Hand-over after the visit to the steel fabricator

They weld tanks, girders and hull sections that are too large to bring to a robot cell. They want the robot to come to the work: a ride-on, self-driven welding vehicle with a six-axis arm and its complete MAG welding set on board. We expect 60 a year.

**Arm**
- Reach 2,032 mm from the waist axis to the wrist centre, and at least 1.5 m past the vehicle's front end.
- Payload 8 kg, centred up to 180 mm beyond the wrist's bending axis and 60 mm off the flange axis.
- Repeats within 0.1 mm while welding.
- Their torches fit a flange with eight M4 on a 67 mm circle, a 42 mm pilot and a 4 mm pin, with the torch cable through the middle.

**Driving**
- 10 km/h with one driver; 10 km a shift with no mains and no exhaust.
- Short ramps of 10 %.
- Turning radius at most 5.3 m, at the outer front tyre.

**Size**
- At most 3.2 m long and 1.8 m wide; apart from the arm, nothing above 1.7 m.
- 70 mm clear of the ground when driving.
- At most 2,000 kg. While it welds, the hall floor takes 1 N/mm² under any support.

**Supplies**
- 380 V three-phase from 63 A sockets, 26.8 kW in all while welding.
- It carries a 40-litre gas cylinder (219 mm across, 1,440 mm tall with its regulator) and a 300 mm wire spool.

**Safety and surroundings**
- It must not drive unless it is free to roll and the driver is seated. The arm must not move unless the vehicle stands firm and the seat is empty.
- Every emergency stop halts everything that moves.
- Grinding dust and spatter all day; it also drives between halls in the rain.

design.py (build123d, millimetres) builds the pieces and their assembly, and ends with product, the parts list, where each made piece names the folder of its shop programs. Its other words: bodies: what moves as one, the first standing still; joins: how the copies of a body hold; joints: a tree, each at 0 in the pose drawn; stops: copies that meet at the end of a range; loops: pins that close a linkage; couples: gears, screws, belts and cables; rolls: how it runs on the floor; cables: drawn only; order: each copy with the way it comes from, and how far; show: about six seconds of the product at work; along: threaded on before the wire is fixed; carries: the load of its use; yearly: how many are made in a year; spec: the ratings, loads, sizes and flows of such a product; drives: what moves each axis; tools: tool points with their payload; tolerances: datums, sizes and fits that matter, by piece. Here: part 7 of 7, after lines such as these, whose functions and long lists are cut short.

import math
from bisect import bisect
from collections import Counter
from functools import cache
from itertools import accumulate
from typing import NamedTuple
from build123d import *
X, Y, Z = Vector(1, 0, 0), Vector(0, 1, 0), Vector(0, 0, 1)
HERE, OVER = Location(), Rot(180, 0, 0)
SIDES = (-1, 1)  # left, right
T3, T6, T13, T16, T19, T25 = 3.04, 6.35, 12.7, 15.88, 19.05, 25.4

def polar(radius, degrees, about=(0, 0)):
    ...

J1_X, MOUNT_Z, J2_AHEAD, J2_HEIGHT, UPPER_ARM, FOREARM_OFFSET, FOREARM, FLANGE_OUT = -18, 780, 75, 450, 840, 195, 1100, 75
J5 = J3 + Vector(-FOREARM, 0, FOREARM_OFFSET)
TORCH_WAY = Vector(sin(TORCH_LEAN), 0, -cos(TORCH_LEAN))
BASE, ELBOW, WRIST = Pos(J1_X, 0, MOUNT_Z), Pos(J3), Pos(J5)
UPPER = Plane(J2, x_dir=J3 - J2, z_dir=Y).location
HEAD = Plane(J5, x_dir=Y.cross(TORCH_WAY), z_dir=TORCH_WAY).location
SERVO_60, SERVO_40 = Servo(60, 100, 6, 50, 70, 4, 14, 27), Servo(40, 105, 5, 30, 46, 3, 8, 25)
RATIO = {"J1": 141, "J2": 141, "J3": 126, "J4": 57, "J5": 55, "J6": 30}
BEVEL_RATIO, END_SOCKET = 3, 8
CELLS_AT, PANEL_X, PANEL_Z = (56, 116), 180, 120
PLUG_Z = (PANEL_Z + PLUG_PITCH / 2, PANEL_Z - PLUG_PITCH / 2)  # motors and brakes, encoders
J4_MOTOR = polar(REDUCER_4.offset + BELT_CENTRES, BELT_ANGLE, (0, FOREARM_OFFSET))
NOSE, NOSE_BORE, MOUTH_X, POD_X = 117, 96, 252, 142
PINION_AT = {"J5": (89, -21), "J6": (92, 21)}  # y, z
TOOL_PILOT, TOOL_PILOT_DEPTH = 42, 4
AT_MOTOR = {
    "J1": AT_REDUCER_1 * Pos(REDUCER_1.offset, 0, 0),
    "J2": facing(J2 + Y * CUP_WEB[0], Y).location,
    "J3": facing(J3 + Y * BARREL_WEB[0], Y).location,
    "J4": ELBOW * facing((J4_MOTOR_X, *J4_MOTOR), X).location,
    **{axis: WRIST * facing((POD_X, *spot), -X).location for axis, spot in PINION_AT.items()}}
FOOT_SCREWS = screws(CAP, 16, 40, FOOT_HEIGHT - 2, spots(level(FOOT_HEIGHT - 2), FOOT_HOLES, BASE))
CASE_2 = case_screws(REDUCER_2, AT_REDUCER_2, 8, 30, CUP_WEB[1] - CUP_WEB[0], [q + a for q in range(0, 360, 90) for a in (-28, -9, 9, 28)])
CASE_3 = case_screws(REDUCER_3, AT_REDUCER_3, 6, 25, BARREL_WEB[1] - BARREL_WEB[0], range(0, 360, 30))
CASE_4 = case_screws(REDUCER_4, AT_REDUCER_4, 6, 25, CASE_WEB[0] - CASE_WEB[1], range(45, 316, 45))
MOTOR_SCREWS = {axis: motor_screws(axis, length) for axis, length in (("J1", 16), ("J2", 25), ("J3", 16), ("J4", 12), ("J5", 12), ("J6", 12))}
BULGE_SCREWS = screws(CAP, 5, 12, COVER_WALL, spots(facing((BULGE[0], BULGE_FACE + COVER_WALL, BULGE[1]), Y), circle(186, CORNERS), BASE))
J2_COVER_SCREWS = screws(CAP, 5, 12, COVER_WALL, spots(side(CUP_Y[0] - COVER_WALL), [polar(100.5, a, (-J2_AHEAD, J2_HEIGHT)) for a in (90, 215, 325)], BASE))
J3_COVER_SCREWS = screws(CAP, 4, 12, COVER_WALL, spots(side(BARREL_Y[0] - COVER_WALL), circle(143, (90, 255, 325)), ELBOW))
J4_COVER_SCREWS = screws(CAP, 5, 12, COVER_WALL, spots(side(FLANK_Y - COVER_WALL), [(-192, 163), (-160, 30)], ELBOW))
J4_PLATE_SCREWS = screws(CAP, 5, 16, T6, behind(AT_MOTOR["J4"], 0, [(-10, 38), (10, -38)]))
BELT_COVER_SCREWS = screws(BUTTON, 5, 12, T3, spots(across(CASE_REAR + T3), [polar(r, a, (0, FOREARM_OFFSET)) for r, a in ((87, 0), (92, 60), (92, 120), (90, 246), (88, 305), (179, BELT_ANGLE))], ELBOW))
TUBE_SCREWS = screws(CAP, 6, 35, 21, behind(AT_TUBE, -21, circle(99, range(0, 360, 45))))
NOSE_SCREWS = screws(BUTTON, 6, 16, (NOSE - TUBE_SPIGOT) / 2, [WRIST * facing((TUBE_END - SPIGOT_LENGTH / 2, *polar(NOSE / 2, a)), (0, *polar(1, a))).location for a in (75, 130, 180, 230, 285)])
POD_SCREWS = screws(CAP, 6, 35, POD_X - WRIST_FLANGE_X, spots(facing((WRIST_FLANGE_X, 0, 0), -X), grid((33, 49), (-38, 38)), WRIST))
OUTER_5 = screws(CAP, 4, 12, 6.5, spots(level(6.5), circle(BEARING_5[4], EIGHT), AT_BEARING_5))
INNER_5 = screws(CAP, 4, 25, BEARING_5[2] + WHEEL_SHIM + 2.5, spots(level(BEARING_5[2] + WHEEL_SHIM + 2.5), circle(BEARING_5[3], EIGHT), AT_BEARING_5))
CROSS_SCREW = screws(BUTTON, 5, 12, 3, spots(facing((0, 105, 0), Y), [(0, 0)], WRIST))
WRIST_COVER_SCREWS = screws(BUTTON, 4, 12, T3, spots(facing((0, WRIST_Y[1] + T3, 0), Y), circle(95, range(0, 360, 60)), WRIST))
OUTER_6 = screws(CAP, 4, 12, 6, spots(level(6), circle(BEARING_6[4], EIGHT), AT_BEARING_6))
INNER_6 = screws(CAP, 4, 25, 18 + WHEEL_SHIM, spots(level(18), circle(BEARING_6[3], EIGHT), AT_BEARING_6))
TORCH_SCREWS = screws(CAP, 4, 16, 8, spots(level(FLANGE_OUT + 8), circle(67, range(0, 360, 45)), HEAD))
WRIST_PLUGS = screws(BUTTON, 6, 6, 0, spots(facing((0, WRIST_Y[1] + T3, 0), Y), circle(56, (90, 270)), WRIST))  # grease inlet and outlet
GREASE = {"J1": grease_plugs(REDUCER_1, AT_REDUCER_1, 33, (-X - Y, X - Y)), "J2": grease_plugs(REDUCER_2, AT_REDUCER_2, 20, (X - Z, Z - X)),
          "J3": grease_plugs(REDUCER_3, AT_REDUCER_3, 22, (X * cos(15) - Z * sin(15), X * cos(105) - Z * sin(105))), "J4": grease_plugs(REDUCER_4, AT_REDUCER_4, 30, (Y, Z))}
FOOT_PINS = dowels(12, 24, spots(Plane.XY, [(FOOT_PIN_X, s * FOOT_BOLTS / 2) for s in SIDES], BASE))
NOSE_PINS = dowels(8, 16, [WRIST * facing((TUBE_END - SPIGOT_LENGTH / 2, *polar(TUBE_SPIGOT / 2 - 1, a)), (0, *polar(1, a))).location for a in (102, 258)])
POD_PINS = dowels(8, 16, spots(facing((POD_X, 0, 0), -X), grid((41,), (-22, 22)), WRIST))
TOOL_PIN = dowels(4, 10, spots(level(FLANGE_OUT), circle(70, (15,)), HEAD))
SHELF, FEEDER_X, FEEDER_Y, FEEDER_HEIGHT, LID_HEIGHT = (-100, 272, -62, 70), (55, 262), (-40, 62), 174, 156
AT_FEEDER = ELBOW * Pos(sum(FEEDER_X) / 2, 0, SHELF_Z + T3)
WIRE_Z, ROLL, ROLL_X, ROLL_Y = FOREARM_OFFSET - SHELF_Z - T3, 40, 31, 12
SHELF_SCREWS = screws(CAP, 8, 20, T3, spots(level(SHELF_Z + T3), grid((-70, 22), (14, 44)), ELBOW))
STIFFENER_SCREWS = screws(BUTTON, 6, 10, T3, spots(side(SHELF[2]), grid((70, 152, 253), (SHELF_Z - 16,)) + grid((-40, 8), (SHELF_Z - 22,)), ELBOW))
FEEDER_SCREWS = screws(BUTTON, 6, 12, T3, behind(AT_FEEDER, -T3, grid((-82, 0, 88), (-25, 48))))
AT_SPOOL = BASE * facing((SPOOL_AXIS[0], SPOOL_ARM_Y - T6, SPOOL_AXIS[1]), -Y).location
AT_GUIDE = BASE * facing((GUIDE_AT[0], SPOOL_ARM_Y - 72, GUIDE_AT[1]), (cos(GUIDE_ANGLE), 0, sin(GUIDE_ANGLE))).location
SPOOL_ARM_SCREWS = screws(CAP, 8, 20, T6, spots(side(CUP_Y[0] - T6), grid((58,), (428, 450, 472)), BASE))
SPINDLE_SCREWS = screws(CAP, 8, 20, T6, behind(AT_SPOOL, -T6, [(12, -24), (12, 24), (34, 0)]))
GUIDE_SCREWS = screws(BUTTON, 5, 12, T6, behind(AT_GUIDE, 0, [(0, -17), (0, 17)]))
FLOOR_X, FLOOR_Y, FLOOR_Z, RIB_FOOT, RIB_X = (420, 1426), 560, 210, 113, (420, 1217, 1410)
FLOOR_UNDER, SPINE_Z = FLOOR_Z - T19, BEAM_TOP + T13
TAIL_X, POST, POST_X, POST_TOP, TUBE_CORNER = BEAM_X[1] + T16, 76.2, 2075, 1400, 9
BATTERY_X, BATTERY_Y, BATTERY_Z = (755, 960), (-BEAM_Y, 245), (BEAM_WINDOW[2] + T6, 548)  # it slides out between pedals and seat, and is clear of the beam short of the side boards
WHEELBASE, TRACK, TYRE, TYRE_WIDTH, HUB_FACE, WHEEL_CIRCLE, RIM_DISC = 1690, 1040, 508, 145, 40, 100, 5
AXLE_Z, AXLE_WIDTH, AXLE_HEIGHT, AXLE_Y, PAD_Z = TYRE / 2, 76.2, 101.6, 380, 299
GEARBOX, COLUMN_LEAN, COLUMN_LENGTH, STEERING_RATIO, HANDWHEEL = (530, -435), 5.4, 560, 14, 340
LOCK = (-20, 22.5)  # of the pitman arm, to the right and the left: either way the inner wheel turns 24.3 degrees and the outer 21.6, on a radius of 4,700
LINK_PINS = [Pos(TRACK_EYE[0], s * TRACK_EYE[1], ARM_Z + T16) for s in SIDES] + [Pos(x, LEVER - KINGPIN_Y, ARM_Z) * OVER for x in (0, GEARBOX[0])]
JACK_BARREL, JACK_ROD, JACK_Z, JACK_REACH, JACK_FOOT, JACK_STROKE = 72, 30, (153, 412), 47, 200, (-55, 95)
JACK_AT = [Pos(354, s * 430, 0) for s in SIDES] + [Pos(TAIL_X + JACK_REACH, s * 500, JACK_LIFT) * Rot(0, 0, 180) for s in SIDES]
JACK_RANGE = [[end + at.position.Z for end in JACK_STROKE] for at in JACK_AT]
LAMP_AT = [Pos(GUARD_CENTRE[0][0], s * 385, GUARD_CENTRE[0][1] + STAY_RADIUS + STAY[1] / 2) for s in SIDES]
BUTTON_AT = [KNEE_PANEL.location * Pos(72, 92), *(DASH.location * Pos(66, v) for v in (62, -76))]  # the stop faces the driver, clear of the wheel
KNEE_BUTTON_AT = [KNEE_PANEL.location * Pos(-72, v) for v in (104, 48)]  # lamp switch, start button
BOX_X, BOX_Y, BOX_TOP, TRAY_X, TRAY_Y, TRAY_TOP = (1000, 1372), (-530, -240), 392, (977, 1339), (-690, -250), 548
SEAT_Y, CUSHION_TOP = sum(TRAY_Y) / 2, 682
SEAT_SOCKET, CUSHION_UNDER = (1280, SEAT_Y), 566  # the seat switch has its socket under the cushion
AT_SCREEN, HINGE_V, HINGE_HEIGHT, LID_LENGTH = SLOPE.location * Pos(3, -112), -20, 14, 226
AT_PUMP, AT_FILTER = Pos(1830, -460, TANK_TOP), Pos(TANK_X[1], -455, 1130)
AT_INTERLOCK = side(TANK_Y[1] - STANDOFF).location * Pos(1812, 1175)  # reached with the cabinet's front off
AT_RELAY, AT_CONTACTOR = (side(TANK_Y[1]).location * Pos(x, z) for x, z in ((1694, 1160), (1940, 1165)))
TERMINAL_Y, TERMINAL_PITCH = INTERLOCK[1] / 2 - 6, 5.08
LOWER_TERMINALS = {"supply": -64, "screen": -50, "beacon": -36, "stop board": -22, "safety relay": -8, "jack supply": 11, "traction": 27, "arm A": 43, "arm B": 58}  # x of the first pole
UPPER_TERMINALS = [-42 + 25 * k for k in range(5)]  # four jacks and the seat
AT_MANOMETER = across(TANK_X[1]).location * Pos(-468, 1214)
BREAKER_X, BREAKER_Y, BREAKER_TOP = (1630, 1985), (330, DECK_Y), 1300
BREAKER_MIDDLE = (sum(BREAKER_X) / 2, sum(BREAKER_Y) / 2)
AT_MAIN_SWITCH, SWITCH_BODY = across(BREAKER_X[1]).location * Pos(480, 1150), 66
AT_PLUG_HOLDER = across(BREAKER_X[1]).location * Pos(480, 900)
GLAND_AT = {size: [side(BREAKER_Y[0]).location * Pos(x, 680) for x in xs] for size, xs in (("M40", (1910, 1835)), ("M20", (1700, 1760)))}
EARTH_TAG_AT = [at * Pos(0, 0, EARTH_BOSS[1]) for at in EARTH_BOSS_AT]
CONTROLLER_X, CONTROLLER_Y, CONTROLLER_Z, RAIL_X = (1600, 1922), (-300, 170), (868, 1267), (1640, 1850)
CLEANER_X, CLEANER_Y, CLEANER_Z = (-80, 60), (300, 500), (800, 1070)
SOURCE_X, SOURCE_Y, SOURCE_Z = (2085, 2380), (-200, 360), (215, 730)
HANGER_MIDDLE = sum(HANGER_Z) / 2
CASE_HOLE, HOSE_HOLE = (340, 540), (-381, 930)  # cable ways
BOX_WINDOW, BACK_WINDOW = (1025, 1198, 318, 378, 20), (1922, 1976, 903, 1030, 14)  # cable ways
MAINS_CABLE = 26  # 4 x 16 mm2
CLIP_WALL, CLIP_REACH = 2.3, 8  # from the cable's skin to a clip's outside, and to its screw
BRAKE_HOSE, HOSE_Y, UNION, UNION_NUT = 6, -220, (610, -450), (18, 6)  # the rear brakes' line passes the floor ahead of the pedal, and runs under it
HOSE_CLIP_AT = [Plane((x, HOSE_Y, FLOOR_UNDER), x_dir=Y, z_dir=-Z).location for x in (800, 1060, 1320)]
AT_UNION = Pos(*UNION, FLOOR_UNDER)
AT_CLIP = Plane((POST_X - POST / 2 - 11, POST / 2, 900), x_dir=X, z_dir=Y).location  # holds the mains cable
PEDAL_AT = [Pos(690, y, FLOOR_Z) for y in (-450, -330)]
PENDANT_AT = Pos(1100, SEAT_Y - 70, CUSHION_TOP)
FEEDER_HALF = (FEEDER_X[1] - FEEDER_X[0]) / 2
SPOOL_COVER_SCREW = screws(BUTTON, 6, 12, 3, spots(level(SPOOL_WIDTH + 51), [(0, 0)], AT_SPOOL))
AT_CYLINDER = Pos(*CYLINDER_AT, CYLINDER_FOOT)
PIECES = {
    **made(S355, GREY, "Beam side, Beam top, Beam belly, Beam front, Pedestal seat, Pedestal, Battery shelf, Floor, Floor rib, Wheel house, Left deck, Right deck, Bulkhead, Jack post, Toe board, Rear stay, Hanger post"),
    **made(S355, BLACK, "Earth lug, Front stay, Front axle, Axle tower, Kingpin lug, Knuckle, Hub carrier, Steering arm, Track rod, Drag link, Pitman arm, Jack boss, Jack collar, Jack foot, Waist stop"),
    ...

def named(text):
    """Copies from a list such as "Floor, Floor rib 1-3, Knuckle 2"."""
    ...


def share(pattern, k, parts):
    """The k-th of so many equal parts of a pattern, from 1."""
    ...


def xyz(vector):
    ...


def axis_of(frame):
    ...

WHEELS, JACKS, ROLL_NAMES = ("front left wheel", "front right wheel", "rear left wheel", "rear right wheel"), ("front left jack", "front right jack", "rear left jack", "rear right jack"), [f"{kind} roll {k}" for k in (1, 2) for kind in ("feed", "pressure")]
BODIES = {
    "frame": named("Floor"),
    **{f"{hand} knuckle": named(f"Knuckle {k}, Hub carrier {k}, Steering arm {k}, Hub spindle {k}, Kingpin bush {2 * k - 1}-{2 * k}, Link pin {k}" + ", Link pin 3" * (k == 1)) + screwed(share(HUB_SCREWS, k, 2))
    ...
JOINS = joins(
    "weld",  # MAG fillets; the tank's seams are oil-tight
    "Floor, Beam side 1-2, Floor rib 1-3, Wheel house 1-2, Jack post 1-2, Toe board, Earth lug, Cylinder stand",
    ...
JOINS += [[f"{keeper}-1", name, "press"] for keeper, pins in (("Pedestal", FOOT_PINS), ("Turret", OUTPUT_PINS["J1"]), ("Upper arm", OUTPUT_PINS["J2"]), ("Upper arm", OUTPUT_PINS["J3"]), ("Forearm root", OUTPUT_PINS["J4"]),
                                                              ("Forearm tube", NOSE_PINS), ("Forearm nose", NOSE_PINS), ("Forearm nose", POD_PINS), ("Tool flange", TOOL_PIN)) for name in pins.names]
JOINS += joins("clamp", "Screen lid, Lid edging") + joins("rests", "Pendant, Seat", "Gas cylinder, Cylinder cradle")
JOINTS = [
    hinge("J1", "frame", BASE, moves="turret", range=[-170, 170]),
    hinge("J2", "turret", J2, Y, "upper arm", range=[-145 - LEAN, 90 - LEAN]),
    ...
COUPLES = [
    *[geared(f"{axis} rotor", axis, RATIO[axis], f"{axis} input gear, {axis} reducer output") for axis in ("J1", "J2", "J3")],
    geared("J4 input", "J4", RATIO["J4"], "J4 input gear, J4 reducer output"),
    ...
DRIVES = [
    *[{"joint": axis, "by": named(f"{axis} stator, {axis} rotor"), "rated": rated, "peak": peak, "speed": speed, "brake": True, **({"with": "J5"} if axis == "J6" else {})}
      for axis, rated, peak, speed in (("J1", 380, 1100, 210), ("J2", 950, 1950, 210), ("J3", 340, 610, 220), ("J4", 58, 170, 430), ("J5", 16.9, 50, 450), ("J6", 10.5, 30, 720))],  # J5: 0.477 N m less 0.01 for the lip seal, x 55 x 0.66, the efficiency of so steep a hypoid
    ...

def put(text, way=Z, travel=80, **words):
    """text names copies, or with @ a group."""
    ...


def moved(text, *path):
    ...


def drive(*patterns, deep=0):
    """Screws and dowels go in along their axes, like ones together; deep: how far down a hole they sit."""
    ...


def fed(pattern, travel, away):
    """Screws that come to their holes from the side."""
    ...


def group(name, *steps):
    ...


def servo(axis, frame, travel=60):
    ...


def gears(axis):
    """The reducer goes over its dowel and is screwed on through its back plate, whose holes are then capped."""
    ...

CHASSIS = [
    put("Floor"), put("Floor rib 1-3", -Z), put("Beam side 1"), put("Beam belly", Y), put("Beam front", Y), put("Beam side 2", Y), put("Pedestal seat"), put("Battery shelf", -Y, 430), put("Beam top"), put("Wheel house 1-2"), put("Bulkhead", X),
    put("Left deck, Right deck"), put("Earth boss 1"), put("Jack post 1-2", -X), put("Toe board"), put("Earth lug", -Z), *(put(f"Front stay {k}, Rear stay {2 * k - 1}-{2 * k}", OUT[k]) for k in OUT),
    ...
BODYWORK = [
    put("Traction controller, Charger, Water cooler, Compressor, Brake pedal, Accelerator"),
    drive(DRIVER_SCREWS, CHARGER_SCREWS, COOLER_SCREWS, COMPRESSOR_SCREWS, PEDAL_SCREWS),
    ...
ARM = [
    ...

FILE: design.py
    drive(FOOT_PINS), put("@base"), *(fed(share(FOOT_SCREWS, k, 2), 42, X * way * 300) for k, way in ((1, -1), (2, 1))), put("Base cover", Y, 30), fed(BULGE_SCREWS, 112, Z * 600),
    group("upper arm", put("Upper arm"), gears("J2"), gears("J3")),
    put("@upper arm", Y), drive(CASE_2), drive(GREASE["J2"], deep=35), servo("J2", AT_MOTOR["J2"]), drive(MOTOR_SCREWS["J2"]), put("Shoulder cover", -Y, 150), drive(J2_COVER_SCREWS),
    group("forearm", put("Forearm tube"), put("Forearm root", X), drive(TUBE_SCREWS), put("J4 seal", X), gears("J4")),
    group("J4 motor", put("Motor plate"), servo("J4", AT_MOTOR["J4"]), drive(MOTOR_SCREWS["J4"])),
    # The belt hangs in the flanged pulley and slides with it over the plain one; the motor plate is slack for that, and is then drawn out and tightened
    group("belt", put("Pulley"), [{"put": ["Belt-1"], "in_place": "wound"}]),
    group("elbow", put("Elbow housing"), put("@forearm", -X, 130), drive(CASE_4), drive(GREASE["J4"], deep=35), moved("@J4 motor", -X * 30, -Y * 120), drive(J4_PLATE_SCREWS), put("Plain pulley", X, 20), put("@belt", X, 20),
          put("Belt cover", X), drive(BELT_COVER_SCREWS), put("Torch cable grommet", X, 20), put("Roll motor cover", -Y, 110), drive(J4_COVER_SCREWS)),
    put("@elbow", -Y), drive(CASE_3), drive(GREASE["J3"], deep=35), servo("J3", AT_MOTOR["J3"]), drive(MOTOR_SCREWS["J3"]), put("Elbow cover", -Y, 140), drive(J3_COVER_SCREWS),
    put("Forearm nose", -X), drive(NOSE_SCREWS, NOSE_PINS, POD_PINS),
    group("cross shaft", put("Cross shaft"), put("Backlash shim 1", Y), put("Cross bearing inner ring 1, Cross bearing outer ring 1", Y), put("Cross spacer, Outer cross spacer", Y),
          put("Cross bearing inner ring 2, Cross bearing outer ring 2", Y)),
    group("flange", put("Bevel wheel"), put("Bevel wheel shim", TORCH_WAY, 20), put("J6 bearing outer ring, J6 bearing inner ring", TORCH_WAY), put("Tool flange", TORCH_WAY), drive(INNER_6, TOOL_PIN)),
    group("head", put("Wrist head"), put("@cross shaft", Y), put("Cross shim", Y, 45), put("@flange", TORCH_WAY, 90), drive(OUTER_6), put("J6 seal", -TORCH_WAY, 30)),
    *(group(f"{axis} pinion", put(f"{axis} pinion"), put(f"Pinion spacer {k}", X, 90), *(put(f"Pinion bearing inner ring {n}, Pinion bearing outer ring {n}", way, 45) for n, way in ((2 * k - 1, X), (2 * k, -X)))) for k, axis in enumerate(PINION_AT, 1)),
    *(group(f"sleeve {k}", put(f"Pinion sleeve {k}"), put(f"Pinion seal {k}", -X, 20), put(f"Sleeve O-ring {k}", -X, 30)) for k in (1, 2)),
    group("wrist", put("Wrist housing"), put("J5 seal", -Y), put("J5 bearing outer ring, J5 bearing inner ring", Y), drive(OUTER_5), put("J5 wheel shim", Y), put("J5 hypoid wheel", Y),
          *(put(f"Pinion shim {2 * k}", X, 110) + put(f"@{axis} pinion", X, 130) + put(f"Pinion shim {2 * k - 1}", X, 40) + put(f"@sleeve {k}", X, 40) + servo(axis, AT_MOTOR[axis]) + drive(MOTOR_SCREWS[axis])
            for k, axis in enumerate(PINION_AT, 1))),
    # The housing is screwed to the nose before the head is in the driver's way
    put("@wrist", -X, 130), drive(POD_SCREWS), put("@head", -Y), drive(INNER_5), put("Backlash shim 2", Y), put("J6 hypoid wheel", Y), drive(CROSS_SCREW), put("Wrist cover", Y), drive(WRIST_COVER_SCREWS, WRIST_PLUGS),
    put("Shock sensor", TORCH_WAY), put(f"{TORCH_SCREWS.piece} 1-8", TORCH_WAY, 140), put("Torch body, Torch neck, Nozzle", TORCH_WAY),
    group("shelf", put("Feeder shelf"), put("Shelf stiffener", -Z), drive(STIFFENER_SCREWS)), put("@shelf"), drive(SHELF_SCREWS), put("Feeder case, Feeder lid, Feed plate, Feed rotor, Feed roll 1-2, Pressure roll 1-2"), drive(FEEDER_SCREWS),
    group("spool arm", put("Spool arm"), put("Spool spindle, Spool hub", -Y), drive(SPINDLE_SCREWS), put("Wire inlet", axis_of(AT_GUIDE)), drive(GUIDE_SCREWS)), put("@spool arm", X, 100), drive(SPOOL_ARM_SCREWS),
    put("Wire spool", -Y, 130), put("Spool nut", -Y, 30), put("Spool cover", -Y, 150), drive(SPOOL_COVER_SCREW), put("Pendant, Pendant stop button"),
]


# ---------------------------------------------------------------- Cables and hoses

def on(body, frame, *points):
    return [(body, (frame * Pos(*point)).position) for point in points]


def fixed(*points):
    return on("frame", HERE, *points)


def coil(frame, radius, pitch, turns, growth=0):
    return on("frame", frame, *[(*polar(radius + growth * k / 8, 45 * k), pitch * k / 8) for k in range(round(8 * turns) + 1)])


def cable(d, finish, *runs):
    points = [point for run in runs for point in run]
    steps = [(b[1] - a[1]).normalized() for a, b in zip(points, points[1:])]
    ways = [(before + after).normalized() for before, after in zip(steps[:1] + steps, steps + steps[-1:])]
    return {"d": d, "finish": finish, "through": [[body, xyz(point), xyz(way)] for (body, point), way in zip(points, ways)]}


def through_waist(u, v):
    """From the base's plug up the bore of J1."""
    return on("frame", BASE, (168, v, PLUG_Z[0] + u), (90, v, 132 + u), (u + 14, v, 160), (u, v, 215)) + on("turret", BASE, (u, v, 300))


def through_arm(u, v):
    """Across the shoulder in a loop, up inside the upper arm, and across the elbow in a second loop; each is long enough for its joint's whole range."""
    return (through_waist(u, v) + on("turret", BASE, (26 + u, 12 + v, 345), (110, 50 + v, 345 + u), (225, 70 + v, 360 + u), (335 - u, 80 + v, 430), (305 - u, 75 + v, 530), (205, 70 + v, 560 - u))
            + on("upper arm", UPPER, (205 + u, 45 + v, 85), (190 + u, 40 + v, 132), (250, 55 + v, 180 + u), (560, 70 + v, 185 + u), (650, 48 + v, 176 + u), (695 + u, 42 + v, 125))
            + on("elbow", ELBOW, (-110, 85 + v, u - 135), (-200, 80 + v, u - 230), (u - 310, 75 + v, -200), (u - 335, 75 + v, -90), (-260, 100 + v, -20 - u)))


def dress(k):
    """From the duct through a hanging loop, for waist and shoulder, up the back of the upper arm, and through a loop for the elbow to the feeder."""
    y = 22 * k
    return (fixed((700, 20 + y, 800), (380, 20 + y, 800), (325 - y / 2, 75 + y, 812), (385, 205 + y, 790), (480, 235 + y, 670), (430, 250 + y, 535), (285, 255 + y, 530), (225, 240 + y, 700), (235, 200 + y, 900), (215, 185 + y, 1060))
            + on("upper arm", UPPER, (150, 150, 160 + y), (410, 152, 160 + y), (620, 138, 160 + y), (735, 122, 155 + y))
            + on("elbow", ELBOW, (85, 215 + y, -110), (100, 305 + y, -10), (95 + y / 2, 300 + y, 130), (110 + y, 190 + y / 2, 200), (125 + y, FEEDER_Y[1], 185)))


def to_torch(y, z):
    """From the feeder through the hollow forearm to the wrist; the torch cable's way, or one beside it."""
    return on("elbow", ELBOW, (-120, y - 4, FOREARM_OFFSET + z)) + on("forearm", WRIST, (860, y - 4, z), (400, y - 4, z), (275, y - 12, z + 4), (180, y - 12, z + 52))


def in_window(column, row):
    """Where a lead passes the seat box's window: eight columns from the front, three rows from the top."""
    x, z = BOX_WINDOW[0] + 20 + 19 * column, BOX_WINDOW[3] - 13 - 17 * row
    return fixed((x, BOX_Y[1] - 22, z), (x, BOX_Y[1] + 18, z))


def terminal(name):
    """A lead that leaves the interlock board: by its name from the lower row of terminals, by its number from the upper."""
    x, row = (LOWER_TERMINALS[name] + TERMINAL_PITCH / 2, -1) if name in LOWER_TERMINALS else (UPPER_TERMINALS[name] - 1.5 * TERMINAL_PITCH, 1)
    return on("frame", AT_INTERLOCK, (x, row * (TERMINAL_Y + 4), 7), (x, row * (TERMINAL_Y + 20), 14), (x + 4, row * (TERMINAL_Y + 26), 42))


def at_relay(u):
    """From the safety relay's lower terminals, behind the pump, toward the cabinet's window."""
    return on("frame", AT_RELAY, (u, -50, 60), (u, -85, 55)) + fixed((1750, -360, 1040 + u), (1880, -362, 1030 + u))


def through_gland(at):
    """Out of the breaker cabinet."""
    return on("frame", at, (0, 12, -75), (0, 0, -25), (0, 0, 10), (0, 0, 45))


def at_window(column, row):
    """Out of the screen cabinet's window: two columns from the front, six rows from the bottom."""
    x, z = BACK_WINDOW[0] + 17 + 20 * column, BACK_WINDOW[2] + 16 + 18 * row
    return fixed((x - 4, -356, z + 4), (x, -312, z))


def under_deck(column, row, angle, radius=21):
    """Out of that window, and down through the left deck."""
    x, (u, v) = BACK_WINDOW[0] + 17 + 20 * column, polar(radius, angle, (1800, -230))
    return at_window(column, row) + fixed((x + 6, v - 25, 830), (x - 25, v, 730), (u + 6, v, 620), (u, v, 565), (u - 4, v, 520))


def to_jack(k, beside):
    """The way to a jack: a hose's, or beside it a lead's. To the front ones it passes under the battery's shelf."""
    s, at = SIDES[k % 2], JACK_AT[k]
    if k > 1:
        y, z = HOSE_HOLE[0] + 12 * s, HOSE_HOLE[1] - 10 + 0.8 * beside
        way = fixed((1965, y, z + 4), (2000, y, z), (2052 + beside, -370 + 40 * s, 860), (2066 + beside, -360 + 40 * s, 630)) + fixed((2065, -250, 575 + beside), (2065, 400, 575 + beside)) * (s > 0) + fixed((2085 + beside, s * 470, 480))
    else:
        way = (under_deck(k, bool(beside), 180 + 45 * k + 90 * bool(beside)) + fixed((1720, -232, 470 + beside), (1330, -185, 480 + 10 * s + beside), (1220, -120, 470 + 10 * s + beside))
               + fixed((1040, s * 40, 285 + beside), (740, s * 50, 275 + beside), (650, s * 105, 400 + beside), (590, s * 170, 470 + beside))
               + fixed((480, s * 185, 490 + beside), (370, s * 212, 455 + beside), (294, s * 262, 428 + beside), (296, s * 350, 438 + beside)))
    return way + on("frame", at, (-1.6 * beside, 0, JACK_Z[1]))


def outlet(x, z):
    """A lead that is plugged into the battery's face."""
    return fixed((x, BATTERY_Y[0], z), (x + 25, BATTERY_Y[0] - 45, z))


RUBBER_SHEATH, RED, BLUE, ORANGE, EARTH = "black rubber", "#c62a22 plastic", "#1c8fe0 plastic", "#e2701b plastic", "#9bc31c plastic"
ON_HANGER = Plane((POST_X + 18, 0, HANGER_MIDDLE), x_dir=Y, z_dir=X).location
TO_MASTER_CYLINDER = on("frame", PEDAL_AT[0], (-55, 14, 12)) + fixed((606, -400, 222), (598, -280, 222), (560, -200, 230))
WELDING_LEAD = 21  # 95 mm2

# Rails and what they feed:
#   380 V 3-phase, 63 A: trailing cable 4 x 16 mm2 > main switch > breaker panel (earth leakage relay, contactor) > welding source 24 kW (50 A, 4 x 10 mm2), transformer 5 kVA (16 A).
#     The earth bar takes the earth of each mains cable, and bonds frame, cabinet and door, each at a bare boss of its own.
#   220 V, 23 A: transformer > robot controller 2 kW, charger 1.2 kW; > its contactor > water cooler 120 W, compressor 550 W.
#   Servo outputs of the controller and its 24 V brake outputs: robot cable > robot plug; encoder inputs: encoder cable > encoder plug. From the plugs one hybrid lead (power, brake, encoder) each
#     goes to J1 (17 A peak), J2 (42 A peak, which is 30 A r.m.s., on the 40 A poles), J3 (17 A), J4 (8 A), J5 and J6 (4 A each). The cell box backs the encoders at 6 V.
#   48 V: battery > 200 A > traction controller and its contactor > traction motor, its brake and encoder; > 40 A > pump contactor > hydraulic unit; > 30 A > charger and DC converter.
#     Pedals, dash switches, lamp switch, start button and the 48 V lamps are wired to the traction controller.
#   24 V, 15 A: DC converter > interlock board (6.3 A fuse) > beacon, touch screen, safety relay, and the controller's stop board, which so works without the mains.
#   Stop chain, two channels: dash stop > the stop board's outputs (the stops on pendant and controller) > safety relay. The key switch resets it once the pump contactor's mirror contact has closed.
#     Its first contact gives the board its safe 24 V, for the four jack valves, the lowering valve and the pump contactor's coil (through the outputs of the screen's logic controller), the traction contactor's coil and the board's relays.
#     The second frees the traction controller's enable input; the third and fourth go to the stop board, which drops servo power, brakes and arc,
#     the contactor of cooler and compressor, and the cleaner's inlet valve, which is fed through the cleaner's lead. So every stop cuts arm, jacks, traction and these three.
#   Jacks: with the pump running, a jack goes out while its own valve is open. With the pump off, its own valve and the lowering valve together let it in, through the throttle and the filter to the tank.
#   Interlock: K1 holds with all four top switches closed and the seat taken; K2 and K3 hold with all four pressure switches closed, the seat empty and K1 dropped.
#     The plug holder's switch is in series with the rear right jack's top switch, so K1 also needs the mains plug in its holder.
#     Traction needs K1 held and the other two dropped; the controller's two enable inputs need K2 and K3 held. A broken lead or a dead coil frees nothing.
#   The shock sensor's break contact goes to the controller's hand-broken input, which stops the arm; the cooler's flow switch goes to the welding source, which drops the arc.
#   Welding source > 95 mm2 lead (500 A at 60 % duty) > feeder > torch cable > contact tip; the work lead returns to the source. The source also drives the feeder's motor, encoder and gas valve.
# Each is drawn as one cable with all its cores, and without its plugs and unions
CABLES = [
    # Mains
    cable(MAINS_CABLE, RUBBER_SHEATH, on("frame", AT_MAIN_SWITCH, (0, -SWITCH_BODY / 2, -40), (0, -170, -42)), fixed((1925, 460, 790)), through_gland(GLAND_AT["M40"][0]), fixed((1935, 220, 705), (1990, 170, 790), (2024, 80, 826)),
          on("frame", AT_CLIP, *[(0, v, MAINS_CABLE / 2 + CLIP_WALL) for v in (30, 0, -30)]), fixed((2075, 90, 978), (2190, 150, 975), (2210, 135, 1100)), coil(ON_HANGER * Pos(0, 0, 118), 132, -28, 4),
          coil(ON_HANGER * Pos(0, 0, 6) * Rot(0, 0, 45), 160, 26, 4.375), fixed((2212, -192, 1078), (2280, -295, 830), (2382, -430, 465), (2506, -560, 170), (2640, -640, 14), (2654, -882, 14))),
    cable(22, RUBBER_SHEATH, on("frame", AT_MAIN_SWITCH, (0, SWITCH_BODY / 2, -40), (-10, 90, -55)), fixed((1860, 415, 1235), (1822, 380, 1175), (1820, 378, 1120))),
    *[cable(5, EARTH, fixed((1750 + 12 * k, 409, 1060), (1750 + 40 * k, 450, 1030), (1815 + 90 * k, 500, 700)), on("frame", EARTH_TAG_AT[k], (60, 0, 30), (40, 0, 6), (23.5, 0, 3.75))) for k in (0, 1)],
    cable(5, EARTH, fixed((1774, 409, 1060), (1820, 450, 1020), (1880, 500, 800), (1895, 520, 740)), on("breaker door", EARTH_TAG_AT[2], (120, -30, 25), (60, 0, 8), (23.5, 0, 3.75))),
    cable(22, RUBBER_SHEATH, fixed((1835, 378, 860), (1835, 420, 775)), through_gland(GLAND_AT["M40"][1]), fixed((1865, 230, 650), (1975, 262, 645), (2075, 400, 640), (2200, 420, 600), (2230, SOURCE_Y[1], 560))),
    cable(12, RUBBER_SHEATH, fixed((1740, 378, 860), (1710, 415, 775)), through_gland(GLAND_AT["M20"][0]), fixed((1670, 245, 686), (1560, 280, 700), (1200, 380, 760), (900, 400, 780))),
    cable(12, RUBBER_SHEATH, fixed((900, 340, 780), (1200, 300, 760), (1500, 220, 820), (1700, 215, 900), (1760, CONTROLLER_Y[1], 950))),
    cable(5, RUBBER_SHEATH, fixed((900, 320, 805), (1200, 280, 785), (1495, 200, 835), (1690, 205, 945), (1710, CONTROLLER_Y[1], 975))),  # coil of the transformer's contactor
    cable(9, RUBBER_SHEATH, fixed((900, 370, 700), (1150, 350, 680), (1220, 345, 590), (1160, 345, 550), (1000, 345, 560), (835, 345, 560))),
    cable(9, RUBBER_SHEATH, fixed((900, 350, 690), (1150, 330, 668), (1205, 330, 580), (1160, 330, 530), (1145, 385, 470), (1115, 410, 440))),
    cable(9, RUBBER_SHEATH, fixed((900, 310, 690), (1150, 250, 660), (1240, 190, 500), (1230, 0, 450), (1200, -170, 400)), in_window(7, 0)[::-1], fixed((1215, -310, 362), (1290, -340, 330))),
    # The arm
    cable(20, RUBBER_SHEATH, fixed((1830, -230, CONTROLLER_Z[1]), (1845, -205, 1290), (1868, -160, 1288)), coil(Pos(1690, -65, 1286), 195, 20, 4.375), fixed((1470, -40, 1320), (1480, -90, 1020), (1420, -60, 880), (1300, -35, 851), (900, 0, 847), (560, 0, 856), (400, 0, 915)),
          on("frame", BASE, (PANEL_X + 135, 0, PLUG_Z[0]))),
    cable(14, RUBBER_SHEATH, fixed((1790, -190, CONTROLLER_Z[1]), (1812, -172, 1286), (1845, -135, 1284)), coil(Pos(1690, -65, 1282), 172, 20, 4.375), fixed((1500, -10, 1375), (1452, -15, 1310), (1470, -65, 1020), (1415, -35, 878), (1300, -12, 850), (900, 22, 845), (560, 22, 845), (400, 4, 860)),
          on("frame", BASE, (PANEL_X + 135, 0, PLUG_Z[1]))),
    cable(12, RUBBER_SHEATH, on("frame", BASE, (168, 0, PLUG_Z[1]), (130, 0, PLUG_Z[1] + 5), (95, 0, 120))),  # the encoder cores join the leads
    cable(9, RUBBER_SHEATH, on("frame", BASE, (168, -22, PLUG_Z[0]), (70, -45, 80), (-20, -75, 72), (-66, -40, 77))),
    cable(3, RUBBER_SHEATH, on("frame", BASE, (56, -100, 116), (30, -70, 100), (-30, -60, 86), (-56, -40, 80))),
    cable(11, RUBBER_SHEATH, through_waist(8, -10), on("turret", BASE, (30, -18, 345), (78, -26, 385), (45, -24, 420), (-10, -24, 420))),
    cable(9, RUBBER_SHEATH, through_arm(8, 8), on("elbow", ELBOW, (-170, 112, -25), (-90, 70, -90), (-30, 30, -115), (40, 0, -112), (112, -22, -56), (92, -22, 0), (40, -22, 0))),
    cable(8, RUBBER_SHEATH, through_arm(-8, -8), on("elbow", ELBOW, (-185, 92, 38), (-178, 45, 62), (-180, -40, 66), (-180, -100, 66), (-205, -125, 72), (-222, -125, J4_MOTOR[1] - 30))),
    *[cable(8, RUBBER_SHEATH, through_arm(-4 + 4 * s, 4 - 4 * s), on("elbow", ELBOW, (-170 + 5 * s, 108, 25), (-105 + 5 * s, 100, 85), (-55, 60, 160 + 5 * s), (-70, 16, 195 + 5 * s), (-130, 14, 195 + 5 * s)),
            on("forearm", WRIST, (860, 14, 5 * s), (440, 20, 5 * s), (340, 62, 10 * s), (290, y, z), (POD_X + SERVO_40.length + END_SOCKET, y, z))) for s, (y, z) in zip(SIDES, PINION_AT.values())],
    cable(4, RUBBER_SHEATH, fixed((1640, 100, CONTROLLER_Z[0]), (1610, 60, 835), (1560, -30, 812), (1480, -18, 800)), dress(-1.5)[:-1], on("elbow", ELBOW, (30, 80, 215), (-20, 20, 212), (-80, -4, 211)), to_torch(0, 15),
          on("wrist", HEAD, (-86, -4, -110), (-2, 0, -78), (15, 0, -20), (15, 0, 50)), on("torch", HEAD, (15.5, 0, FLANGE_OUT - TOOL_PILOT_DEPTH))),  # shock sensor
    # Wire, welding current, water, gas and air
    cable(24, RUBBER_SHEATH, on("elbow", AT_FEEDER, (-FEEDER_HALF - 28, 0, WIRE_Z)), to_torch(0, 0), on("wrist", HEAD, (-78, -4, -96), (-12, 0, -66), (0, 0, 10)), on("torch", HEAD, (0, 0, 190))),
    cable(1.2, "copper", on("turret", AT_SPOOL, (*polar(136, 30), 66)), on("turret", AT_GUIDE, (0, 0, 0))),
    cable(10, RUBBER_SHEATH, on("turret", AT_GUIDE, (0, 0, 74)), on("turret", HERE, (520, -250, 1478)), on("upper arm", HERE, (680, -258, 1478), (965, -300, 1298), (1130, -320, 1212), (1250, -270, 1300)),
          on("elbow", HERE, (1236, -125, 1610), (1103, -30, 1819), (980, 0, 1908)), on("elbow", AT_FEEDER, (FEEDER_HALF + 54, 0, WIRE_Z))),
    cable(WELDING_LEAD, RUBBER_SHEATH, fixed((2250, -214, 268), (2200, -290, 300), (2085, -290, 520), (2060, -200, 760), (1980, -60, 818), (1880, -20, 818), (1640, -4, 816), (1540, 10, 805)), dress(0)),
    cable(10, BLUE, fixed((835, 330, 540), (1160, 322, 548), (1300, 250, 640), (1570, 170, 790), (1570, 70, 800), (1480, 42, 800)), dress(1)),
    cable(10, RED, fixed((835, 360, 540), (1160, 356, 538), (1310, 270, 630), (1585, 190, 790), (1585, 90, 800), (1480, 64, 800)), dress(2)),
    cable(8, RUBBER_SHEATH, on("frame", AT_CYLINDER, (150, 0, 1290), (190, -60, 1130)), fixed((1540, 350, 880), (1596, 160, 815), (1570, 92, 815), (1480, 86, 802)), dress(3)),
    cable(9, RUBBER_SHEATH, fixed((2320, -214, 268), (2230, -310, 320), (2105, -305, 530), (2075, -215, 780), (1985, -85, 825), (1880, -45, 818), (1560, -18, 805)), dress(-1)),
    cable(WELDING_LEAD, RUBBER_SHEATH, fixed((2145, -214, 268), (2160, -290, 215), (2200, -410, 110), (2255, -560, 16), (2239, -680, 11), (2118, -853, 11), (1956, -890, 11), (1385, -800, 11))),
    cable(8, RUBBER_SHEATH, fixed((CONTROLLER_X[1], 120, 920), (1985, 170, 850), (2040, 330, 720), (2130, 410, 690), (2170, SOURCE_Y[1], 660))),
    cable(5, RUBBER_SHEATH, fixed((835, 315, 570), (1100, 330, 556), (1160, 337, 561), (1400, 245, 585), (1960, 225, 590), (2075, 390, 610), (2140, 400, 620), (2160, SOURCE_Y[1], 620))),  # flow switch
    cable(6, RED, fixed((1113, 372, 470), (1138, 352, 512), (1160, 346, 522), (1400, 230, 600), (1980, 215, 612), (2050, 200, 770), (2150, 80, 830), (2169, -215, 815), (2290, -250, 770), (2350, -290, 640)),
          coil(Plane((2350, -320, 520), x_dir=X, z_dir=(-0.24, -0.24, -1)).location, 36, 58, 8), fixed((2240, -480, 8))),
    cable(6, BLUE, fixed((1110, 385, 505), (1135, 365, 545), (1160, 358, 554), (1230, 320, 600), (1180, 220, 690), (640, 190, 640), (480, 175, 530), (200, 215, 520), (120, 320, 700), (100, 380, 830), (CLEANER_X[1], 380, 860))),
    cable(7, RUBBER_SHEATH, fixed((1640, CONTROLLER_Y[1], 900), (1590, 205, 820), (1400, 190, 720), (640, 175, 660), (480, 165, 545), (200, 200, 535), (120, 290, 700), (100, 340, 830), (CLEANER_X[1], 340, 860))),
    # The pendant
    cable(9, RUBBER_SHEATH, on("frame", PENDANT_AT, (-195, 0, 18)), fixed((815, -610, 600), (777, -690, 278), (800, -760, 20), (860, -720, 200), (880, -660, 410), (988, -690, 299), (1183, -715, 361), (1297, -725, 562), (1320, -720, 1000)),
          fixed((1370, -660, 1200), (1400, -565, 1322), (1440, -400, 1320), (1550, -260, 1200), (CONTROLLER_X[0], -230, 1100))),
    cable(8, BLUE, coil(Pos(1420, SEAT_Y, 1126) * Rot(0, -6, 0), 172, 9, 6, growth=3)),
    # 48 V
    *[cable(14, ORANGE, outlet(925, 400 + 25 * k), fixed((1040 + 20 * k, -188, 392 + 20 * k)), in_window(3 + k, 0)[::-1], fixed((1135 + 12 * k, -400 - 30 * k, 360), (1180, -470 + 40 * k, 326))) for k in (0, 1)],
    cable(20, ORANGE, fixed((1180, -350, 326), (1160, -310, 350)), in_window(5.5, 1), fixed((1230, -195, 348), (1500, -200, 350), (1700, -215, 400), (1825, -220, 344))),
    cable(7, RUBBER_SHEATH, fixed((1160, -290, 310)), in_window(6, 2.2), fixed((1240, -205, 322), (1500, -225, 330), (1700, -260, 380), (1825, -284, 330))),
    cable(10, ORANGE, outlet(925, 450), fixed((1120, -188, 425)), in_window(6, 0)[::-1], fixed((1200, -330, 370), (1270, -380, 330))),
    cable(14, ORANGE, outlet(925, 475), fixed((1190, -205, 455), (1330, -205, 450), (1720, -215, 440)), under_deck(0, 2, 0)[::-1], fixed((1950, -385, 1010)), on("frame", AT_CONTACTOR, (12, -100, 42), (12, -56, 40))),
    cable(14, ORANGE, on("frame", AT_CONTACTOR, (-12, -56, 40), (-16, -100, 44)), fixed((1880, -400, 1050), (1837, -425, 1060))),
    # 24 V, the stop chain and the interlock
    cable(8, RUBBER_SHEATH, terminal("supply"), fixed((1790, -372, 1092), (1850, -372, 1075)), under_deck(1, 2, 45), fixed((1720, -200, 460), (1300, -185, 400)), in_window(7, 1.4)[::-1], fixed((1210, -290, 335), (1244, -300, 315))),

    *[cable(6, RUBBER_SHEATH, start, under_deck(k - 1, 3, 45 + 45 * k), fixed((1720, -200, 460 + 8 * k), (1300, -180, 310 + 8 * k), (1160, -185, 322)), in_window(2 + k, 2)[::-1], fixed((1085 + 19 * k, -290, 310)))
      for k, start in ((1, terminal("traction") + fixed((1890, -372, 1050))), (2, at_relay(-15)))],  # the traction contactor's coil, and the enable input
    cable(6, RUBBER_SHEATH, terminal("safety relay"), fixed((1750, -392, 1112)), on("frame", AT_RELAY, (15, -75, 72), (15, -50, 70))),
    cable(4, RUBBER_SHEATH, on("frame", AT_RELAY, (0, 50, 60), (10, 85, 60)), fixed((1820, -400, 1250)), on("frame", AT_CONTACTOR, (-15, 75, 50), (-10, 48, 45))),  # the mirror contact
    *[cable(6, RUBBER_SHEATH, terminal(name), on("frame", AT_SCREEN, (u, 0, -70), (u, 0, -32))) for name, u in (("screen", -60), ("jack supply", 10))],
    cable(7, RUBBER_SHEATH, on("frame", AT_SCREEN, (60, -30, -32), (64, -34, -70)), on("frame", AT_PUMP, (54, -7, 140))),
    cable(5, RUBBER_SHEATH, on("frame", AT_SCREEN, (-20, -40, -32), (-22, -44, -62)), on("frame", AT_PUMP, (-45, -75, 120), (-45, -75, 48))),  # the lowering valve
    cable(4, RUBBER_SHEATH, on("frame", AT_SCREEN, (75, 10, -32), (85, 5, -80)), on("frame", AT_CONTACTOR, (0, 0, 56))),
    *[cable(5, RUBBER_SHEATH, terminal(name), fixed((1900, -376, 1060 + 7 * k)), at_window(0.5 * k, 5), fixed((1965, -265, 1000 + 10 * k), (CONTROLLER_X[1], -230, 1000 + 15 * k))) for k, name in enumerate(("stop board", "arm A", "arm B"))],
    cable(8, RUBBER_SHEATH, at_relay(-5), at_window(0, 4), fixed((1960, -265, 980), (CONTROLLER_X[1], -230, 975))),
    cable(6, RUBBER_SHEATH, terminal("beacon"), fixed((1865, -380, 1065)), at_window(1, 4), fixed((1962, -200, 930), (1960, 0, 865), (1945, 185, 810), (1790, 230, 705)), through_gland(GLAND_AT["M20"][1])[::-1],
          fixed((1700, 480, 850), (1720, 470, 1180), (*BREAKER_MIDDLE, BREAKER_TOP - 40))),
    cable(7, RUBBER_SHEATH, at_relay(5), under_deck(0.5, 2.5, 0, 5), fixed((1720, -185, 425), (1300, -178, 285), (980, -172, 262), (760, -176, 262), (660, -230, 320), (590, -330, 480), (540, -335, 600), (520, -350, 672)),
          on("frame", BUTTON_AT[0], (0, 0, -70), (0, 0, -40))),
    cable(8, RUBBER_SHEATH, fixed((1050, -295, 310)), in_window(0, 1), fixed((1000, -195, 290), (760, -200, 275), (680, -245, 320), (602, -325, 480), (560, -325, 680)), on("frame", BUTTON_AT[1], (0, 0, -40))),
    cable(5, RUBBER_SHEATH, on("frame", BUTTON_AT[1], (0, 0, -38), (-25, -10, -75)), fixed((515, -435, 715)), on("frame", BUTTON_AT[2], (-25, 10, -75), (0, 0, -38))),
    cable(4, RUBBER_SHEATH, on("frame", BUTTON_AT[1], (0, 0, -38), (-8, 0, -62)), on("frame", BUTTON_AT[0], (0, 6, -60), (0, 4, -40))),  # the reset shares the stop's cable
    *[cable(4, RUBBER_SHEATH, on("frame", BUTTON_AT[2], (0, 0, -38), (-8, 0, -62)), on("frame", at, (0, 14, -66), (0, 0, -40))) for at in KNEE_BUTTON_AT],
    *[cable(5, RUBBER_SHEATH, fixed((1048 + 19 * k, -285, 310)), in_window(k, 2), fixed((990, -205, 262 - 8 * k), (900, -186, 250 - 8 * k), (690, -188, 250 - 8 * k), (612 + 8 * k, -250, 246 - 6 * k)),
            on("frame", at, (-72, 34, 32), (-58, 8, 30), (-40, 6, 30))) for k, at in enumerate(PEDAL_AT)],  # along the beam, and to the pedals from the front
    *[cable(5, RUBBER_SHEATH, fixed((1074 + 8 * s, -310, 310)), in_window(1.5 + s / 2, 0), fixed((1000, -183, 280 + 4 * s), (770, -183, 278 + 4 * s), (715, -178, 370), (680, s * 110 - 75 * (s < 0), 460), (590, s * 190, 500), (450, s * 205, 515), (100, s * 190, 560), (30, s * 260, 600)),
            on("frame", at, (-52, -s * 36, 50))) for s, at in zip(SIDES, LAMP_AT)],
    *[cable(5, RUBBER_SHEATH, terminal(k), fixed((1880 + 6 * k, -405, 1190), (1905 + 6 * k, -408, 1050)), to_jack(k, 14)) for k in range(4)],
    cable(4, RUBBER_SHEATH, on("frame", JACK_AT[3], (0, -24, JACK_Z[1])), fixed((2086, 526, 500), (2052, 508, 690)), on("frame", AT_PLUG_HOLDER, (0, -100, 34), (0, -58, 29))),  # the plug holder's switch
    cable(5, RUBBER_SHEATH, terminal(4), fixed((1904, -405, 1190), (1900, -385, 1040)), under_deck(0.5, 1.5, 180, 5), fixed((1720, -215, 480), (1420, -215, 490), (1385, -290, 470), (1340, -400, 470), (*SEAT_SOCKET, TRAY_TOP - 45), (*SEAT_SOCKET, CUSHION_UNDER))),
    # Oil: suction, jacks, and the return through the filter
    cable(16, RUBBER_SHEATH, on("frame", AT_PUMP, (-45, 20, 0), (-45, 20, -150), (20, 20, -270))),
    *[cable(14, RUBBER_SHEATH, on("frame", AT_PUMP, (92, 35 + 15 * k, 35) if k > 1 else (52 + 20 * k, 80, 55)), to_jack(k, 0)) for k in range(4)],
    *[cable(14, RUBBER_SHEATH, on("frame", AT_PUMP, (92, 50 + 12 * s, 70)), fixed((1965, HOSE_HOLE[0] + 11 * s, 947), (2000, HOSE_HOLE[0] + 11 * s, 947), *under, (2050, -455 + 90 * s, 1020), (2040, -455 + 98 * s, 1110)), on("frame", AT_FILTER, (50, 52 * s, 10)))
      for s, under in zip(SIDES, ([(2030, -445, 932), (2046, -510, 948)], []))],
    cable(6, RUBBER_SHEATH, on("frame", AT_PUMP, (82, -25, 80), (84, -22, 200)), on("frame", AT_MANOMETER, (0, -20, -75), (0, 0, -40))),
    # Brake lines: front and rear circuit
    *[cable(6, RUBBER_SHEATH, TO_MASTER_CYLINDER, fixed((420, -185, 260), (250, -160, 330)), fixed((120, 0, 340), (110, 200, 340)) * (s > 0), fixed((100, s * 340, 330), (60, s * 440, 335), (50, s * (TRACK / 2 - 25), 325))) for s in SIDES],
    cable(BRAKE_HOSE, RUBBER_SHEATH, on("frame", PEDAL_AT[0], (-40, 0, 48), (-58, 0, 48)), on("frame", AT_UNION, (7, 0, T19 + 40), (0, 0, T19 + 24), (0, 0, T19 + 14))),
    cable(BRAKE_HOSE, RUBBER_SHEATH, on("frame", AT_UNION, (0, 22, -9), (0, 70, -9), (8, 170, -8), (70, 224, -6)), *[on("frame", at, *[(0, v, BRAKE_HOSE / 2 + CLIP_WALL) for v in (-25, 25)]) for at in HOSE_CLIP_AT],
          fixed((FLOOR_X[1] + 20, HOSE_Y, FLOOR_UNDER - 7), (1560, HOSE_Y, 215), (WHEELBASE - 38, HOSE_Y, AXLE_Z))),
]

product = {
    "name": "Ride-on wheeled welding robot with six-axis arm",
    "yearly": 60,
    "pieces": PIECES,
    "bodies": BODIES,
    "joins": JOINS,
    "joints": JOINTS,
    "stops": [
        *[{"joint": "steering", "at": end * STEERING_RATIO, "between": named("Sector shaft, Steering box")} for end in LOCK],
        *[{"joint": jack, "at": end, "between": named(f"Jack rod {k}, Jack barrel {k}")} for k, jack in enumerate(JACKS, 1) for end in JACK_RANGE[k - 1]],
        *[{"joint": "lid", "at": end, "between": named("Screen lid, Cabinet front" if end == 0 else "Screen lid, Cabinet side")} for end in (0, 180)],
        *[{"joint": "feeder lid", "at": end, "between": named("Feeder lid, Feeder case")} for end in (0, 180)]],
    "loops": [{"between": ["drag link", "left knuckle"], "at": xyz(LINK_PINS[2].position), "axis": [0, 0, 1]},
              {"between": ["track rod", "right knuckle"], "at": xyz(LINK_PINS[1].position), "axis": [0, 0, 1]}],
    "couples": COUPLES,
    "drives": DRIVES,
    "tools": [{"on": "Tool flange-1", "at": xyz(J5 + TORCH_WAY * FLANGE_OUT), "payload_kg": 8}],
    "rolls": {"along": [-1, 0, 0], "wheels": [[wheel, f"Tyre-{k}"] for k, wheel in enumerate(WHEELS, 1)], "driven_by": WHEELS[2]},
    "cables": CABLES,
    "order": [step for part in CHASSIS + BODYWORK + ARM for step in part],
    "show": [
        {"move": {jack: ends[1] for jack, ends in zip(JACKS, JACK_RANGE)}, "seconds": 0.5},
        {"move": {WHEELS[2]: 120, "steering": 180}, "seconds": 1},
        {"move": dict.fromkeys((*JACKS, "steering"), 0), "seconds": 0.5},
        {"move": {"J1": -35, "J2": -85, "J3": 55, "J4": 25, "J5": 45, "J6": 60}, "seconds": 1.5},
        {"move": {"J1": 35, "J2": -90, "J3": 66, "J4": -25, "J5": 38, "J6": -60, "wire feed": 1440, "spool": 180}, "seconds": 2.5, "steady": True},
        {"move": {axis: 0 for axis in RATIO}, "seconds": 1.2}],
    "carries": [{"on": ["Seat-1"], "newtons": 1000}],
    "tolerances": {"together": [["Forearm tube", "Forearm nose"]]},
    "spec": {"grams": 1780000, "volts": 380, "watts": 26800},
}
